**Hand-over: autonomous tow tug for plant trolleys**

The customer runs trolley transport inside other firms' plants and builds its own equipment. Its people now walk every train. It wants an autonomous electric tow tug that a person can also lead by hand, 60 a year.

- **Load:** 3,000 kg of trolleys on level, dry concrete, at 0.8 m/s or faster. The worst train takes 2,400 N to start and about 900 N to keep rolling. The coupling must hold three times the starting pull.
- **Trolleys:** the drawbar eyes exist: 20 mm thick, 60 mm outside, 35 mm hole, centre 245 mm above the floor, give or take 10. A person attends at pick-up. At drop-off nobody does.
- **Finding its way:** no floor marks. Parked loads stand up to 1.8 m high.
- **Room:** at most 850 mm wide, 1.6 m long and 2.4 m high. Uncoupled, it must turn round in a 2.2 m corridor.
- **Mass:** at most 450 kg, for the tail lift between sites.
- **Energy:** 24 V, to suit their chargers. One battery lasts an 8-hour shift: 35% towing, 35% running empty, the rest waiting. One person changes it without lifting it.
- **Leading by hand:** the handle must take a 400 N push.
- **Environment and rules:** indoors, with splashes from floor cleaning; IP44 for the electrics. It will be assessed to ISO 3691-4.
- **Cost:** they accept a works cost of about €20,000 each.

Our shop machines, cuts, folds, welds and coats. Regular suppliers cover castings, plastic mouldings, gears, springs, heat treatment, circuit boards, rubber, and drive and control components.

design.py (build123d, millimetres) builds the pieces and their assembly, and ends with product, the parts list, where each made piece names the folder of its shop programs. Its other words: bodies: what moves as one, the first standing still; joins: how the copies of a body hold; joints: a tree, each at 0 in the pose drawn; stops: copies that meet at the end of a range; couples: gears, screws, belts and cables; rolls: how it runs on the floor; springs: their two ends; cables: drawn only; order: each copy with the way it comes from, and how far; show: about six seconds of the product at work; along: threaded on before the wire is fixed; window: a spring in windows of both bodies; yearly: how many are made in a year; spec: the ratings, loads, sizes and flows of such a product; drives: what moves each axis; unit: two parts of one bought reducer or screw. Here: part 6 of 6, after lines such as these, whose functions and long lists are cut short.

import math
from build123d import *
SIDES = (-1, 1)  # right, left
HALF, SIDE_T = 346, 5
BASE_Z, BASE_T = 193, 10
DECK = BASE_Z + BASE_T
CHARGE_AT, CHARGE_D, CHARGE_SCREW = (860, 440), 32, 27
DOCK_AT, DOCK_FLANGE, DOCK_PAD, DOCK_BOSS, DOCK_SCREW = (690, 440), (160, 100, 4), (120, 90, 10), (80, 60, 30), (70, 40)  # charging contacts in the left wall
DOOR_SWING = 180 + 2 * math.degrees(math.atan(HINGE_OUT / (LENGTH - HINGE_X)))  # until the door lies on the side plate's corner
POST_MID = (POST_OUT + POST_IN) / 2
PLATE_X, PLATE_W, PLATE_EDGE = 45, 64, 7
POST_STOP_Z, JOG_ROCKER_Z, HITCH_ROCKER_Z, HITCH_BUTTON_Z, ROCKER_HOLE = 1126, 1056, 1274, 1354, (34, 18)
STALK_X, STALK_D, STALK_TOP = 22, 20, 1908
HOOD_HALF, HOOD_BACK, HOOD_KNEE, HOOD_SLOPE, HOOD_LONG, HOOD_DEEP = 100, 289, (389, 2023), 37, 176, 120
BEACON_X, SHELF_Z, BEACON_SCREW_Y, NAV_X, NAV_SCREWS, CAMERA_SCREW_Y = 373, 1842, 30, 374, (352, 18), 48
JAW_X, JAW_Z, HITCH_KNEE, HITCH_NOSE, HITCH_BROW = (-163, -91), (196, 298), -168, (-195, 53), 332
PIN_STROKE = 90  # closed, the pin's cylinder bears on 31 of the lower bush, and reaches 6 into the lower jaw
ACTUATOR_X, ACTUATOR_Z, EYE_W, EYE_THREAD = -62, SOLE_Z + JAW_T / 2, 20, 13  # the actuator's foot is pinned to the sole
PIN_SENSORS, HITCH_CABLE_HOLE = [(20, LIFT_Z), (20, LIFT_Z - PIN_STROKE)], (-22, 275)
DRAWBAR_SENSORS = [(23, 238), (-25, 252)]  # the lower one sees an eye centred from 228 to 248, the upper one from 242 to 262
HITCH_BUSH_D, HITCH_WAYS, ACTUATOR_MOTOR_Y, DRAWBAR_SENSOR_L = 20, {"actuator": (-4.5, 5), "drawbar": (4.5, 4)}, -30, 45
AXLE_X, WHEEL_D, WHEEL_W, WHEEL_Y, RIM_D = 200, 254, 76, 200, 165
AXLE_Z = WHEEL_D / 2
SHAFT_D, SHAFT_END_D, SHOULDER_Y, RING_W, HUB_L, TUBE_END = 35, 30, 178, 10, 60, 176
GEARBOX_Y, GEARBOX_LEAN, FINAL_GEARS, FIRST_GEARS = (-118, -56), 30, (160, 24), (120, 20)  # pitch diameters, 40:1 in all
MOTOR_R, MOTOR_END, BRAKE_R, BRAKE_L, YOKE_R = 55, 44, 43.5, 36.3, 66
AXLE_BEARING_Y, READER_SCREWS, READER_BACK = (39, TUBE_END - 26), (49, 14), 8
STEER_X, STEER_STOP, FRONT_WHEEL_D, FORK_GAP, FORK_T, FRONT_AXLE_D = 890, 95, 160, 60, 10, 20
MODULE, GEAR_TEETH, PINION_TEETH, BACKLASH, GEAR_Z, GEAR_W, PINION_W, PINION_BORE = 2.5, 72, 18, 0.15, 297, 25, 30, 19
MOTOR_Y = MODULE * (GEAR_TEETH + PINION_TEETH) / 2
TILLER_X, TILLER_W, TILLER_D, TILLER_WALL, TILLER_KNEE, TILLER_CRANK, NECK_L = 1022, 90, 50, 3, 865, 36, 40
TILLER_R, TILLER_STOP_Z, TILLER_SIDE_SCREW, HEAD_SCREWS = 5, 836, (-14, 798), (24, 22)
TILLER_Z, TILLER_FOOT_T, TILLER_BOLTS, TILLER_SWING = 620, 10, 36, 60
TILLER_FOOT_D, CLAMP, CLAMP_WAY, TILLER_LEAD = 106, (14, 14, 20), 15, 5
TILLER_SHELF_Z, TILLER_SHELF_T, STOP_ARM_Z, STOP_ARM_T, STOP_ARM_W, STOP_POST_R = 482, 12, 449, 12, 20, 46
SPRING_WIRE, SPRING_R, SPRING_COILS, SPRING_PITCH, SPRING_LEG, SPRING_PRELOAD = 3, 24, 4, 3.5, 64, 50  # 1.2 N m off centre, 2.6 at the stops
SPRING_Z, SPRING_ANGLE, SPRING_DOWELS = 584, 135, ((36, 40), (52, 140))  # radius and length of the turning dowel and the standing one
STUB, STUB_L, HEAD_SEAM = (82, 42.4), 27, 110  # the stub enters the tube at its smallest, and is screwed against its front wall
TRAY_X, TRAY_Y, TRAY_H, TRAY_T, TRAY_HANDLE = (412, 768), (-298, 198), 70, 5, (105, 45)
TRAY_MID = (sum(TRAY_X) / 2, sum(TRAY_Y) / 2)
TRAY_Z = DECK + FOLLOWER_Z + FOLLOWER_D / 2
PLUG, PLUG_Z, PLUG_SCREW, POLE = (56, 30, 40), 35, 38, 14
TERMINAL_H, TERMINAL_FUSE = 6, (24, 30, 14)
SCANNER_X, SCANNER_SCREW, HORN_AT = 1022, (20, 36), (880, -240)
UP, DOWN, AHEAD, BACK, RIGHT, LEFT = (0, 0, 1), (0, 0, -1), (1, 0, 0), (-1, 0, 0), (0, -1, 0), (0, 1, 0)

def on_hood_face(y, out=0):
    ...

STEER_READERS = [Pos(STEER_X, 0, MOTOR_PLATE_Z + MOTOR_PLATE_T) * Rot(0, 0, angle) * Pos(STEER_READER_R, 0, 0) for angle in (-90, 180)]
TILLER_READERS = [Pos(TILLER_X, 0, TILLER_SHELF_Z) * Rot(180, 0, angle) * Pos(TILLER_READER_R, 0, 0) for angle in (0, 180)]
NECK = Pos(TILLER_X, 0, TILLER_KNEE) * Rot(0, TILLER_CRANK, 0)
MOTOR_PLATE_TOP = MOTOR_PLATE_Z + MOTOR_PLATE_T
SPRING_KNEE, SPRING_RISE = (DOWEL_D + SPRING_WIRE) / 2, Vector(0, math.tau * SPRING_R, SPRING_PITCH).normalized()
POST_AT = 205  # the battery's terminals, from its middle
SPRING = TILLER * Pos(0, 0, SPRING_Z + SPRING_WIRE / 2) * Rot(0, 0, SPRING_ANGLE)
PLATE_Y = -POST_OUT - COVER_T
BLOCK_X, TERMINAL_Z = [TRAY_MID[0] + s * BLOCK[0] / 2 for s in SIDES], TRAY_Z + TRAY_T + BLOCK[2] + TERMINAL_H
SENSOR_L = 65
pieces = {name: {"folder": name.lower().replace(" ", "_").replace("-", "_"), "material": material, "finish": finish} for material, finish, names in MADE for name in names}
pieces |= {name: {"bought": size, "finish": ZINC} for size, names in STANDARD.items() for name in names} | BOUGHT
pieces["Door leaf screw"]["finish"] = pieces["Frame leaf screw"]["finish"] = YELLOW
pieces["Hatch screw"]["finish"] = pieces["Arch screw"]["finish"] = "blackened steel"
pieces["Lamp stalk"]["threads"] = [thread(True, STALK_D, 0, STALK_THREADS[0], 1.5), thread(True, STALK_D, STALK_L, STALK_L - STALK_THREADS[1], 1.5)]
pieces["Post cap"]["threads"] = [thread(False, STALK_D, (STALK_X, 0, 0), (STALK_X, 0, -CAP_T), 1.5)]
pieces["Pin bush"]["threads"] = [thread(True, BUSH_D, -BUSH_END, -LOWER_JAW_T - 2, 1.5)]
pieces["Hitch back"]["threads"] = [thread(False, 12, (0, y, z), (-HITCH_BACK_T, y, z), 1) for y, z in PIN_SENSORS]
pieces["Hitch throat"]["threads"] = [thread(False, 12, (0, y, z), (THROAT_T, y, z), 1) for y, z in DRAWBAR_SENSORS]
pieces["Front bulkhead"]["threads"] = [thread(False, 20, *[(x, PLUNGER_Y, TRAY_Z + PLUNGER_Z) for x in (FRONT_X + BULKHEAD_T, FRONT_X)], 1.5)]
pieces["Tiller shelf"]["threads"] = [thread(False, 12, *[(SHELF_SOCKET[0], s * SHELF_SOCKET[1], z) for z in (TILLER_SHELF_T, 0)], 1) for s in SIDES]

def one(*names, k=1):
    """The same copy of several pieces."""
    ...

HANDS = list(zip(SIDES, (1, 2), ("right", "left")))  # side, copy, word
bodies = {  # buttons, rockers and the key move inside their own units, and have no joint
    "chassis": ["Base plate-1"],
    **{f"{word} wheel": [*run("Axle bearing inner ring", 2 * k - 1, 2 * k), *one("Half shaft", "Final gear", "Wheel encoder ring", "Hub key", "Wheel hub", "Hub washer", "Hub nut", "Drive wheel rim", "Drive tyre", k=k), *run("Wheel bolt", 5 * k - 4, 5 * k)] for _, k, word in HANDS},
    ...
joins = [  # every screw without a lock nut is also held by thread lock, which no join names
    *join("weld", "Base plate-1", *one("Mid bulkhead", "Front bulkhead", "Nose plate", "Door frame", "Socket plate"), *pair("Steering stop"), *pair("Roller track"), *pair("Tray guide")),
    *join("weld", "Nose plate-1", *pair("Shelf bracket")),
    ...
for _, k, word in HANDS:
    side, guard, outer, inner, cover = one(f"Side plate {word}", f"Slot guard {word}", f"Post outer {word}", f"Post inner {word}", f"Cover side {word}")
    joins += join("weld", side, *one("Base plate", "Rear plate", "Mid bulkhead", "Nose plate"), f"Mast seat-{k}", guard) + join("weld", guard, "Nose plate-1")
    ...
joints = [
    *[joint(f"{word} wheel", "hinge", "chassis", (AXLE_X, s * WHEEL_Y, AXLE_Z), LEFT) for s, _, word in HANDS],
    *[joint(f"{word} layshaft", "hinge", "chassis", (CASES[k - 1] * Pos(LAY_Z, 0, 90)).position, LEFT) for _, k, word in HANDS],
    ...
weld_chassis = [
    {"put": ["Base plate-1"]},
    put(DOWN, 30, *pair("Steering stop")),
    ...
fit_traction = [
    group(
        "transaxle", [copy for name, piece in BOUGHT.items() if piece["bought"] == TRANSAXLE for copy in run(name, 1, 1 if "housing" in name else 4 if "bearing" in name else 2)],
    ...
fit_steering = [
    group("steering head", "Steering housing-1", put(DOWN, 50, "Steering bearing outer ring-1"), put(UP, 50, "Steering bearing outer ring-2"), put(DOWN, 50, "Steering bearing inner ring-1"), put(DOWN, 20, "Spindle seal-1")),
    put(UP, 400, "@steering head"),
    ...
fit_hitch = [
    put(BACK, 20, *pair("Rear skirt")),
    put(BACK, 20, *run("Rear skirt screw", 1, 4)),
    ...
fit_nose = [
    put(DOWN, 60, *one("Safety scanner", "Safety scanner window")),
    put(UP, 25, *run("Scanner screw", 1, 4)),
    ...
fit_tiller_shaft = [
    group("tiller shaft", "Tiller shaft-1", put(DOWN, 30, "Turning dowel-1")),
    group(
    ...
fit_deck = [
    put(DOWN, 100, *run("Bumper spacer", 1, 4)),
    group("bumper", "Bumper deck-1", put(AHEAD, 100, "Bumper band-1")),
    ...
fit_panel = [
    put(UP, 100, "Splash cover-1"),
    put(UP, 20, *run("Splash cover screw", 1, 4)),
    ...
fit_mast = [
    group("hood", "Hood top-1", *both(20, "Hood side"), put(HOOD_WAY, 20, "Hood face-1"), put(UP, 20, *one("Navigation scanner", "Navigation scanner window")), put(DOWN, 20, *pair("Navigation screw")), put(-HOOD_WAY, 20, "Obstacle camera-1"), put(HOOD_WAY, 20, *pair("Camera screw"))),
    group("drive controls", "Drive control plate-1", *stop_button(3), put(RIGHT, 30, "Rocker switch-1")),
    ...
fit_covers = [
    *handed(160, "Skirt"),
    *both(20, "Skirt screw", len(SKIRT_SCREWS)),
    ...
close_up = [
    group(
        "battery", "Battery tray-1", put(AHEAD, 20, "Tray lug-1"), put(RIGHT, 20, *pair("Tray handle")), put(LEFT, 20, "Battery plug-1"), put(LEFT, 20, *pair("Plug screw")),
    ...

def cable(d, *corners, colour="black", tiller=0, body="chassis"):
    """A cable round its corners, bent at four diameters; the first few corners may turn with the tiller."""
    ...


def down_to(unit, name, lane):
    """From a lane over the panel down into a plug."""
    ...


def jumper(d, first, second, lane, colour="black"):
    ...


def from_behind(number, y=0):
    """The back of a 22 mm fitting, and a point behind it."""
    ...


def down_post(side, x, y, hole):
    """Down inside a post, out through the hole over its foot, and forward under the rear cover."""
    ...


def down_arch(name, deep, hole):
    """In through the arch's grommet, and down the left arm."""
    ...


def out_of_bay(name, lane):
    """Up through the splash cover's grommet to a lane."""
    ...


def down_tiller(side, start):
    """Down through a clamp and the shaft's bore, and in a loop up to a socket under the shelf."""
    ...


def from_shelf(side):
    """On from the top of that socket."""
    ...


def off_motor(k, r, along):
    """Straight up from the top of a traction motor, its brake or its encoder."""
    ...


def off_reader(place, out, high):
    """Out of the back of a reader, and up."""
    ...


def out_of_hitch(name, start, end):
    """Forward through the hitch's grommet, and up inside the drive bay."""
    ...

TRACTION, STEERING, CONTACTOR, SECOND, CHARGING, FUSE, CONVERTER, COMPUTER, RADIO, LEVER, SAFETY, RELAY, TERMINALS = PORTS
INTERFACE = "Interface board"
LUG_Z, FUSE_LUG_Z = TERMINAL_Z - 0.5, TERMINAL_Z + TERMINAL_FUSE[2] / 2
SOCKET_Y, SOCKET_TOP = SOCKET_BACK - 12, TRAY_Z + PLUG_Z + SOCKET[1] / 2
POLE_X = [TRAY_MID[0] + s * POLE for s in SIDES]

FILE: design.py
# Supply rails
#   Battery, 25.6 V 200 Ah, two LiFePO4 blocks in series: 150 A fuse on the plus pole, blind-mate plug, 125 A fuse, two contactors in series, traction controller (70 A rated, 140 A peak, 25 mm2).
#   Steering, 24 V 20 A peak: from the second contactor through a 30 A fuse to the steering controller (4 mm2).
#   Control, 24 V 8 A: 10 A fuse, key switch, DC converter, terminal block; from there safety controller, navigation computer, radio and interface board.
#   Hitch, 24 V 3 A: from the interface board's fuse out through the hitch relay's two contacts, and back by a cable and a plug of its own. Nothing else feeds the actuator.
#   Key line, 24 V: from the key switch, ahead of the converter, to both controllers. It keeps their logic and sensors alive through a stop, and charges their capacitors before the contactors close.
#   Charging by hand, 25 A: from the socket through a 30 A fuse to the battery's side of the contactors (4 mm2); its pilot contact blocks driving.
#   Charging at a station, 80 A: from the contact strips through the charge contactor and a 100 A fuse to the same place (16 mm2). The strips are dead until the tug stands with its pilot on the station's.
# Drivers and inputs
#   Traction controller: two motors (each 35 A rated, 70 A peak, 3 x 6 mm2), their encoders, tiller head (CAN). It sets each wheel's speed from the steering angle; beyond 71 degrees the inner wheel runs backward.
#   Steering controller: steering motor (3 x 2.5 mm2), its encoder, the first reader of the steering's ring and of the tiller's.
#   Safety controller: in two channels the six stop buttons, the jog rocker, both pin sensors and the safety scanner; reset, the key's mode, both wheel readers, the second reader of the steering's ring and of the tiller's,
#     the mirror contacts of three contactors and the hitch relay, the brake release's switch, both charging pilots.
#     Its own outputs feed the coils of the contactors and the hitch relay, the STO inputs of both controllers and both brake coils (0.8 A each).
#     At a stop the hitch is cut and the motors brake at the tyres' grip; at standstill, after 2.5 s at the latest or at once if the wheels don't slow, all these outputs open and the brakes close.
#     The hitch relay is on only while both wheels stand with their brakes closed. If the pin leaves its end position on the way, that is a stop.
#     Outside manual mode the tug may reverse only while both poles of the jog rocker are closed, at 0.3 m/s at most; if it goes on or faster, that is a stop.
#     It compares its two angles with the steering controller's, and the fork with its demand (by hand, 1.5 times the tiller); 5 degrees off the fork's ramp for 0.1 s is a stop.
#     A mirror contact that stays open blocks driving and the reset.
#   Navigation computer: navigation scanner, camera and radio on Ethernet with 24 V; CAN to the display, the interface board and both controllers.
#   Interface board: two reversing relays for the hitch actuator (2 A), switches for horn, beacon and two lamps, inputs for the two drawbar sensors, whose outputs are joined, and for the hitch's rocker and button.
#     The pin closes through 50 ohms, which hold it to 0.43 A, 120 N and 12 mm/s; the board reads the hitch rail on both sides of them, and backs the pin off when it stalls.
# Each cable is one cord that holds all its cores, both leads too, and is drawn without its lugs, plugs and ties
cables = [
    *[
        cable(10, (x, TRAY_MID[1] + POST_AT + out, z), (x, TRAY_Y[1] + 24, z), (x, TRAY_Y[1] + 24, 380), (pole, TRAY_Y[1] + 13, 310), (pole, TRAY_Y[1] + 13, TRAY_Z + PLUG_Z + 15), colour=colour, body="battery")
        for x, pole, out, z, colour in zip(BLOCK_X, POLE_X, (10, TERMINAL_FUSE[1] / 2), (LUG_Z, FUSE_LUG_Z), ("black", "red"))
    ],
    cable(10, *[(x - s * 10, TRAY_MID[1] - POST_AT, LUG_Z) for x, s in zip(BLOCK_X, SIDES)], body="battery"),
    *[
        cable(10, (pole, SOCKET_Y, SOCKET_TOP), (pole, SOCKET_Y, 330), (pole, 326, 430), (pole, 326, lane), *down_to(*to, lane), colour=colour)
        for pole, to, lane, colour in zip(POLE_X, ((TRACTION, "minus"), (FUSE, "in")), (664, 652), ("black", "red"))
    ],
    jumper(10, (FUSE, "out"), (CONTACTOR, "in"), 636, "red"),
    jumper(10, (CONTACTOR, "out"), (SECOND, "in"), 636, "red"),
    jumper(10, (SECOND, "out"), (TRACTION, "plus"), 648, "red"),
    jumper(6, (SECOND, "steering"), (FUSE, "steering in"), 620, "red"),
    jumper(6, (FUSE, "steering out"), (STEERING, "plus"), 614, "red"),
    jumper(6, (TRACTION, "steering minus"), (STEERING, "minus"), 620),
    cable(3, *from_behind(8), (120, 0, 563), (200, 0, 596), (330, 0, 618), *down_to(SAFETY, "mode", 618)),
    jumper(5, (INTERFACE, "hitch feed"), (RELAY, "in"), 624, "red"),
    jumper(5, (RELAY, "out"), (INTERFACE, "hitch supply"), 618, "red"),
    cable(4, *from_behind(8, -4), (120, -4, 563), (200, -40, 612), *down_to(FUSE, "control", 612), colour="red"),
    cable(4, *from_behind(8, 4), (120, 4, 563), (200, 36, 608), *down_to(CONVERTER, "plus", 608), colour="red"),
    jumper(4, (CONVERTER, "minus"), (TRACTION, "return"), 616),
    jumper(4, (CONVERTER, "key"), (TRACTION, "key"), 624, "red"),
    jumper(4, (TRACTION, "key out"), (STEERING, "key"), 604, "red"),
    *[
        cable(d, (CHARGE_AT[0] + x, HALF - 35, CHARGE_AT[1]), (CHARGE_AT[0] + x, 262, CHARGE_AT[1]), (CHARGE_AT[0] + x, 262, lane), *down_to(*to, lane), colour=colour)
        for d, x, to, lane, colour in ((6, -8, (FUSE, "charge"), 620, "red"), (6, 0, (TRACTION, "charge minus"), 644, "black"), (4, 8, (SAFETY, "charger"), 628, "yellow"))
    ],
    *[
        cable(d, *[(DOCK_AT[0] + x, 327, z) for z in (DOCK_AT[1] + DOCK_BOSS[1] / 2, lane)], *down_to(*to, lane), colour=colour)
        for d, x, to, lane, colour in ((8, -24, (CHARGING, "in"), 630, "red"), (4, 0, (SAFETY, "dock"), 642, "yellow"), (8, 24, (TRACTION, "dock minus"), 656, "black"))
    ],
    jumper(8, (CHARGING, "out"), (FUSE, "dock"), 630, "red"),
    jumper(6, (CONVERTER, "out"), (TERMINALS, "in"), 612),
    jumper(4, (TERMINALS, "safety"), (SAFETY, "supply"), 616),
    jumper(4, (TERMINALS, "computer"), (COMPUTER, "supply"), 598),
    jumper(4, (TERMINALS, "radio"), (RADIO, "supply"), 602),
    jumper(5, (TERMINALS, "board"), (INTERFACE, "supply"), 590),
    jumper(5, (COMPUTER, "CAN board"), (INTERFACE, "CAN"), 606, "purple"),
    jumper(5, (COMPUTER, "CAN drives"), (TRACTION, "CAN in"), 640, "purple"),
    jumper(5, (TRACTION, "CAN out"), (STEERING, "CAN"), 608, "purple"),
    jumper(6, (COMPUTER, "radio"), (RADIO, "Ethernet"), 612, "green"),
    jumper(6, (COMPUTER, "safety"), (SAFETY, "Ethernet"), 644, "green"),
    *[jumper(4, (unit, name), (SAFETY, f"{word}{name}"), lane, "yellow") for unit, word in ((CONTACTOR, ""), (SECOND, "second "), (CHARGING, "charge "), (RELAY, "hitch ")) for name, lane in (("coil", 616), ("mirror", 622))],
    jumper(5, (SAFETY, "traction STO"), (TRACTION, "STO"), 620, "yellow"),
    jumper(5, (SAFETY, "steering STO"), (STEERING, "STO"), 628, "yellow"),
    jumper(4, (LEVER, "switch"), (SAFETY, "release"), 618, "yellow"),
    cable(5, *from_behind(11), (830, -100, 610), *down_to(COMPUTER, "display", 626), colour="purple"),
    *[cable(14, *off_motor(k, MOTOR_R, 0), *out_of_bay(f"{word} motor", 615), (280, -160 + 30 * k, 636), *down_to(TRACTION, f"{word} motor", 642), colour="orange") for _, k, word in HANDS],
    *[cable(5, *off_motor(k, BRAKE_R, MOTOR_END + 10), *out_of_bay(f"{word} brake", 622), *down_to(SAFETY, f"{word} brake", 622), colour="yellow") for _, k, word in HANDS],
    *[cable(5, *off_motor(k, YOKE_R, MOTOR_END + BRAKE_L - 8), *out_of_bay(f"{word} release", 610), *down_to(LEVER, word, 610), colour="grey") for _, k, word in HANDS],  # Bowden cables
    *[cable(5, *off_motor(k, 29, MOTOR_END + BRAKE_L + 8), *out_of_bay(f"{word} encoder", 582), (340, -200 + 10 * k, 606), *down_to(TRACTION, f"{word} encoder", 606)) for _, k, word in HANDS],
    *[
        cable(4, (AXLE_X + READER_SCREWS[0] + READER_BACK, s * (TUBE_END + 5), AXLE_Z), (AXLE_X + 71, s * (TUBE_END + 5), AXLE_Z), (AXLE_X + 71, s * 150, AXLE_Z), (360, s * 100, AXLE_Z), (360, s * 100, 400), *out_of_bay(f"{word} wheel", 626), *down_to(SAFETY, f"{word} wheel", 626))
        for s, _, word in HANDS
    ],
    *[cable(d, (STEER_X, MOTOR_Y + y, MOTOR_PLATE_TOP + 212), (STEER_X, MOTOR_Y + y, lane), *down_to(STEERING, name, lane), colour=colour) for d, y, name, lane, colour in ((8, -12, "motor", 604, "orange"), (5, 12, "encoder", 626, "black"))],
    cable(4, *off_reader(STEER_READERS[0], 40, 592), *down_to(STEERING, "steering angle", 592)),
    cable(4, *off_reader(STEER_READERS[1], 24, 614), *down_to(SAFETY, "steering angle", 614), colour="yellow"),
    cable(4, *off_reader(TILLER_READERS[1], 24, 570), (850, 0, 624), *down_to(SAFETY, "tiller angle", 624), colour="yellow"),
    cable(4, (TILLER_X + 40, -17.5, TILLER_SHELF_Z - 5), (TILLER_X + 40, -45, TILLER_SHELF_Z - 5), (1050, -80, 430), (930, -120, 430), (930, -120, 588), *down_to(STEERING, "tiller angle", 588)),
    cable(TILLER_LEAD, (NECK * Pos(0, 25, NECK_L - STUB_L)).position, (TILLER_X - 4, 27, TILLER_KNEE), *down_tiller(1, 830), tiller=5),
    cable(TILLER_LEAD, *from_shelf(1), *down_to(TRACTION, "tiller", 656)),
    cable(TILLER_LEAD, (TILLER_X - 4, -9.5, TILLER_STOP_Z), *down_tiller(-1, TILLER_STOP_Z), tiller=4, colour="yellow"),
    cable(TILLER_LEAD, *from_shelf(-1), *down_to(SAFETY, "stop 6", 634), colour="yellow"),
    cable(7, (SCANNER_X, 0, BASE_Z + 18), (SCANNER_X, 0, 290), (SCANNER_X, -45, 340), (930, -165, 430), (900, -165, 630), *down_to(SAFETY, "scanner", 630), colour="yellow"),
    cable(4, (*HORN_AT, DECK + 36), (*HORN_AT, 600), (820, 60, 580), *down_to(INTERFACE, "horn", 580)),
    cable(4, *from_behind(10), (820, 200, 590), *down_to(RADIO, "antenna", 590)),
    *[cable(5, *from_behind(k), (200, s * 200, 600), (330, s * 60, 632), *down_to(SAFETY, f"stop {k}", 632), colour="yellow") for s, k, _ in HANDS],
    *[cable(5, *from_behind(3 + k), (850, s * 300, 591), (780, s * 150, 638), *down_to(SAFETY, f"stop {3 + k}", 638), colour="yellow") for s, k, _ in HANDS],
    cable(4, *from_behind(9), (200, -20, 620), *down_to(SAFETY, "reset", 620)),
    cable(5, (PLATE_X, PLATE_Y + 23, POST_STOP_Z - 9.5), (PLATE_X, -316, POST_STOP_Z - 60), *down_post(-1, PLATE_X, 316, 0), *down_to(SAFETY, "stop 3", 626), colour="yellow"),
    cable(5, (PLATE_X, PLATE_Y + 16, JOG_ROCKER_Z - 9), *down_post(-1, PLATE_X, -PLATE_Y - 16, 10), *down_to(SAFETY, "jog", 620), colour="yellow"),
    cable(4, (PLATE_X, PLATE_Y + 16, HITCH_ROCKER_Z - 13.5), (PLATE_X, -336, 1220), (30, -314, 1160), *down_post(-1, 30, 314, -10), (420, 10, 652), *down_to(INTERFACE, "hitch rocker", 634)),
    cable(4, (PLATE_X, PLATE_Y + 23, HITCH_BUTTON_Z - 9.5), (60, -314, 1290), *down_post(-1, 60, 314, 20), (420, -10, 644), *down_to(INTERFACE, "hitch button", 626)),
    *[cable(5, (STALK_X, s * POST_MID, STALK_TOP + 18), (STALK_X, s * POST_MID, 1560), (14, s * POST_MID, 1450), *down_post(s, 14, POST_MID, -20), (430, 90, 638), *down_to(INTERFACE, f"lamp {word}", 622)) for s, _, word in HANDS],
    cable(5, (BEACON_X, 0, SHELF_Z), (BEACON_X, 0, 1866), *down_arch("beacon", 42, 0), (430, 110, 616), *down_to(INTERFACE, "beacon", 616)),
    cable(6, (NAV_X - 6, 0, HOOD_KNEE[1]), (NAV_X - 6, 0, 1980), (392, 20, 1935), (392, 20, 1882), *down_arch("scanner", 32, -10), *down_to(COMPUTER, "scanner", 612), colour="green"),
    cable(6, *[on_hood_face(-20, -deep).position for deep in (40, 85)], (385, -20, 1882), *down_arch("camera", 52, 10), *down_to(COMPUTER, "camera", 620), colour="green"),
    cable(5, *[(ACTUATOR_X, ACTUATOR_MOTOR_Y - 10, z) for z in (ACTUATOR_Z + 106, 270)], *out_of_hitch("actuator", -30, 48), *out_of_bay("actuator", 604), *down_to(INTERFACE, "actuator", 604)),
    cable(3, *[(x, *DRAWBAR_SENSORS[1]) for x in (JAW_X[1] + DRAWBAR_SENSOR_L, -34)], *[(x, 19, DRAWBAR_SENSORS[0][1]) for x in (-34, JAW_X[1] + DRAWBAR_SENSOR_L)]),  # joins the lower sensor's cable in its plug
    cable(4, (JAW_X[1] + DRAWBAR_SENSOR_L, *DRAWBAR_SENSORS[0]), (-32, *DRAWBAR_SENSORS[0]), (-32, DRAWBAR_SENSORS[0][0], 280), *out_of_hitch("drawbar", -32, 40), *out_of_bay("drawbar", 594), *down_to(INTERFACE, "drawbar", 594)),
    *[cable(4, (ACTUATOR_X + 24 + SENSOR_L, y, z), (x, y, z), (x, y, 425), *out_of_bay(name, lane), *down_to(SAFETY, name, lane), colour="yellow") for (y, z), x, name, lane in zip(PIN_SENSORS, (50, 60), ("pin up", "pin down"), (614, 618))],
]

# Pull: the drives give 1420 N rated and 2830 N peak at the tyres. With 265 kg on them at rest and 88 kg more from the pull, 2400 N asks a friction of 0.7 (rubber on dry concrete gives 0.8);
# at 0.6 they pull 2000 N and brake with 1280 N, which stops the train in 0.8 m; 3 t roll on with 600 to 1200 N.
# Duty at 0.8 m/s, to which the traction controller is set: 35% of the time towing (900 N, 890 W, besides the tug's own 200 W), 35% empty (200 N, 200 W) and 30% standing, with 110 W for controls and brakes, take 560 W; the 4.6 kWh that the battery gives last 8.2 h.
# For heavier work the tug docks at its charging contacts, where 80 A give 2.1 kW: a minute there is worth nearly two of towing.
DRAWBAR_PEAK, HAND = 2400, 400  # N: starting 3 t on castors; a full push at the tiller

product = {
    "name": "Autonomous electric tow tug",
    "yearly": 60,
    "pieces": pieces,
    "bodies": bodies,
    "joins": joins,
    "joints": joints,
    "stops": [
        *[{"joint": "tiller", "at": s * TILLER_SWING, "between": ["Tiller stop arm-1", f"Tiller stop post-{3 - k}"]} for s, k, _ in HANDS],
        {"joint": "door", "at": DOOR_SWING, "between": ["Door-1", "Side plate right-1"]},
    ],
    "couples": [
        *[{"follows": f"{word} layshaft", "drive": f"{word} wheel", "ratio": -FINAL_GEARS[0] / FINAL_GEARS[1], "between": one("Layshaft", "Final gear", k=k), "unit": True} for _, k, word in HANDS],
        *[{"follows": f"{word} rotor", "drive": f"{word} layshaft", "ratio": -FIRST_GEARS[0] / FIRST_GEARS[1], "between": one("Traction rotor", "Layshaft", k=k), "unit": True} for _, k, word in HANDS],
        {"follows": "steering pinion", "drive": "steering", "ratio": -GEAR_TEETH / PINION_TEETH, "between": ["Steering pinion-1", "Steering gear-1"]},
    ],
    "springs": [{
        "copy": "Centring spring-1", "window": True,
        "from": ["chassis", list((SPRING * Pos(SPRING_DOWELS[1][0], -SPRING_KNEE, 0)).position)], "to": ["tiller", list((SPRING * Pos(SPRING_DOWELS[0][0], SPRING_KNEE, SPRING_COILS * SPRING_PITCH)).position)],
    }],
    "rolls": {"along": list(AHEAD), "wheels": [["right wheel", "Drive tyre-1"], ["left wheel", "Drive tyre-2"], ["front wheel", "Front tyre-1"]]},
    "drives": [
        *[{"joint": f"{word} wheel", "by": one("Traction stator", "Traction rotor", k=k), "rated": 90, "peak": 180, "speed": 425, "brake": True} for _, k, word in HANDS],  # 2.5 N m x 40, less a tenth in the gears
        {"joint": "steering", "by": one("Steering motor case", "Steering motor shaft"), "rated": 100, "peak": 150, "speed": 60},
        {"joint": "coupling pin", "by": one("Actuator housing", "Actuator rod"), "rated": 500, "peak": 750, "speed": 20},
    ],
    "cables": cables,
    "order": weld_chassis + fit_traction + fit_nose + fit_steering + fit_tiller_shaft + fit_hitch + fit_deck + fit_panel + fit_mast + fit_covers + close_up,
    "show": [
        {"move": {"roll": -300}, "seconds": 1.2},
        {"move": {"coupling pin": -PIN_STROKE}, "seconds": 1},
        {"light": True, "seconds": 0.4},
        {"move": {"roll": 500}, "seconds": 1.6},
        {"move": {"steering": 60, "tiller": 40, "throttle": 25}, "seconds": 1},
        {"move": {"steering": -45, "tiller": -30, "throttle": 0}, "seconds": 1},
        {"move": {"steering": 0, "tiller": 0, "coupling pin": 0}, "seconds": 1},
    ],
    "spec": {
        "grams": 400000,
        "volts": 24,
        "ip": 44,  # for the electrics: the drive bay is open below, and what enters the rear cover's slots drains off the splash cover
        "run_hours": 8,
        "loads": [
            {"on": "Pin bush-1", "newtons": 0.8 * 3 * DRAWBAR_PEAK, "way": list(BACK)},  # its share of the coupling's proof load, with the eye lying on it
            {"on": "Upper pin bush-1", "newtons": 0.5 * 3 * DRAWBAR_PEAK, "way": list(BACK)},  # and with the eye amid the gap
            {"on": "Tiller head-1", "newtons": HAND, "way": list(BACK)},
        ],
    },
}
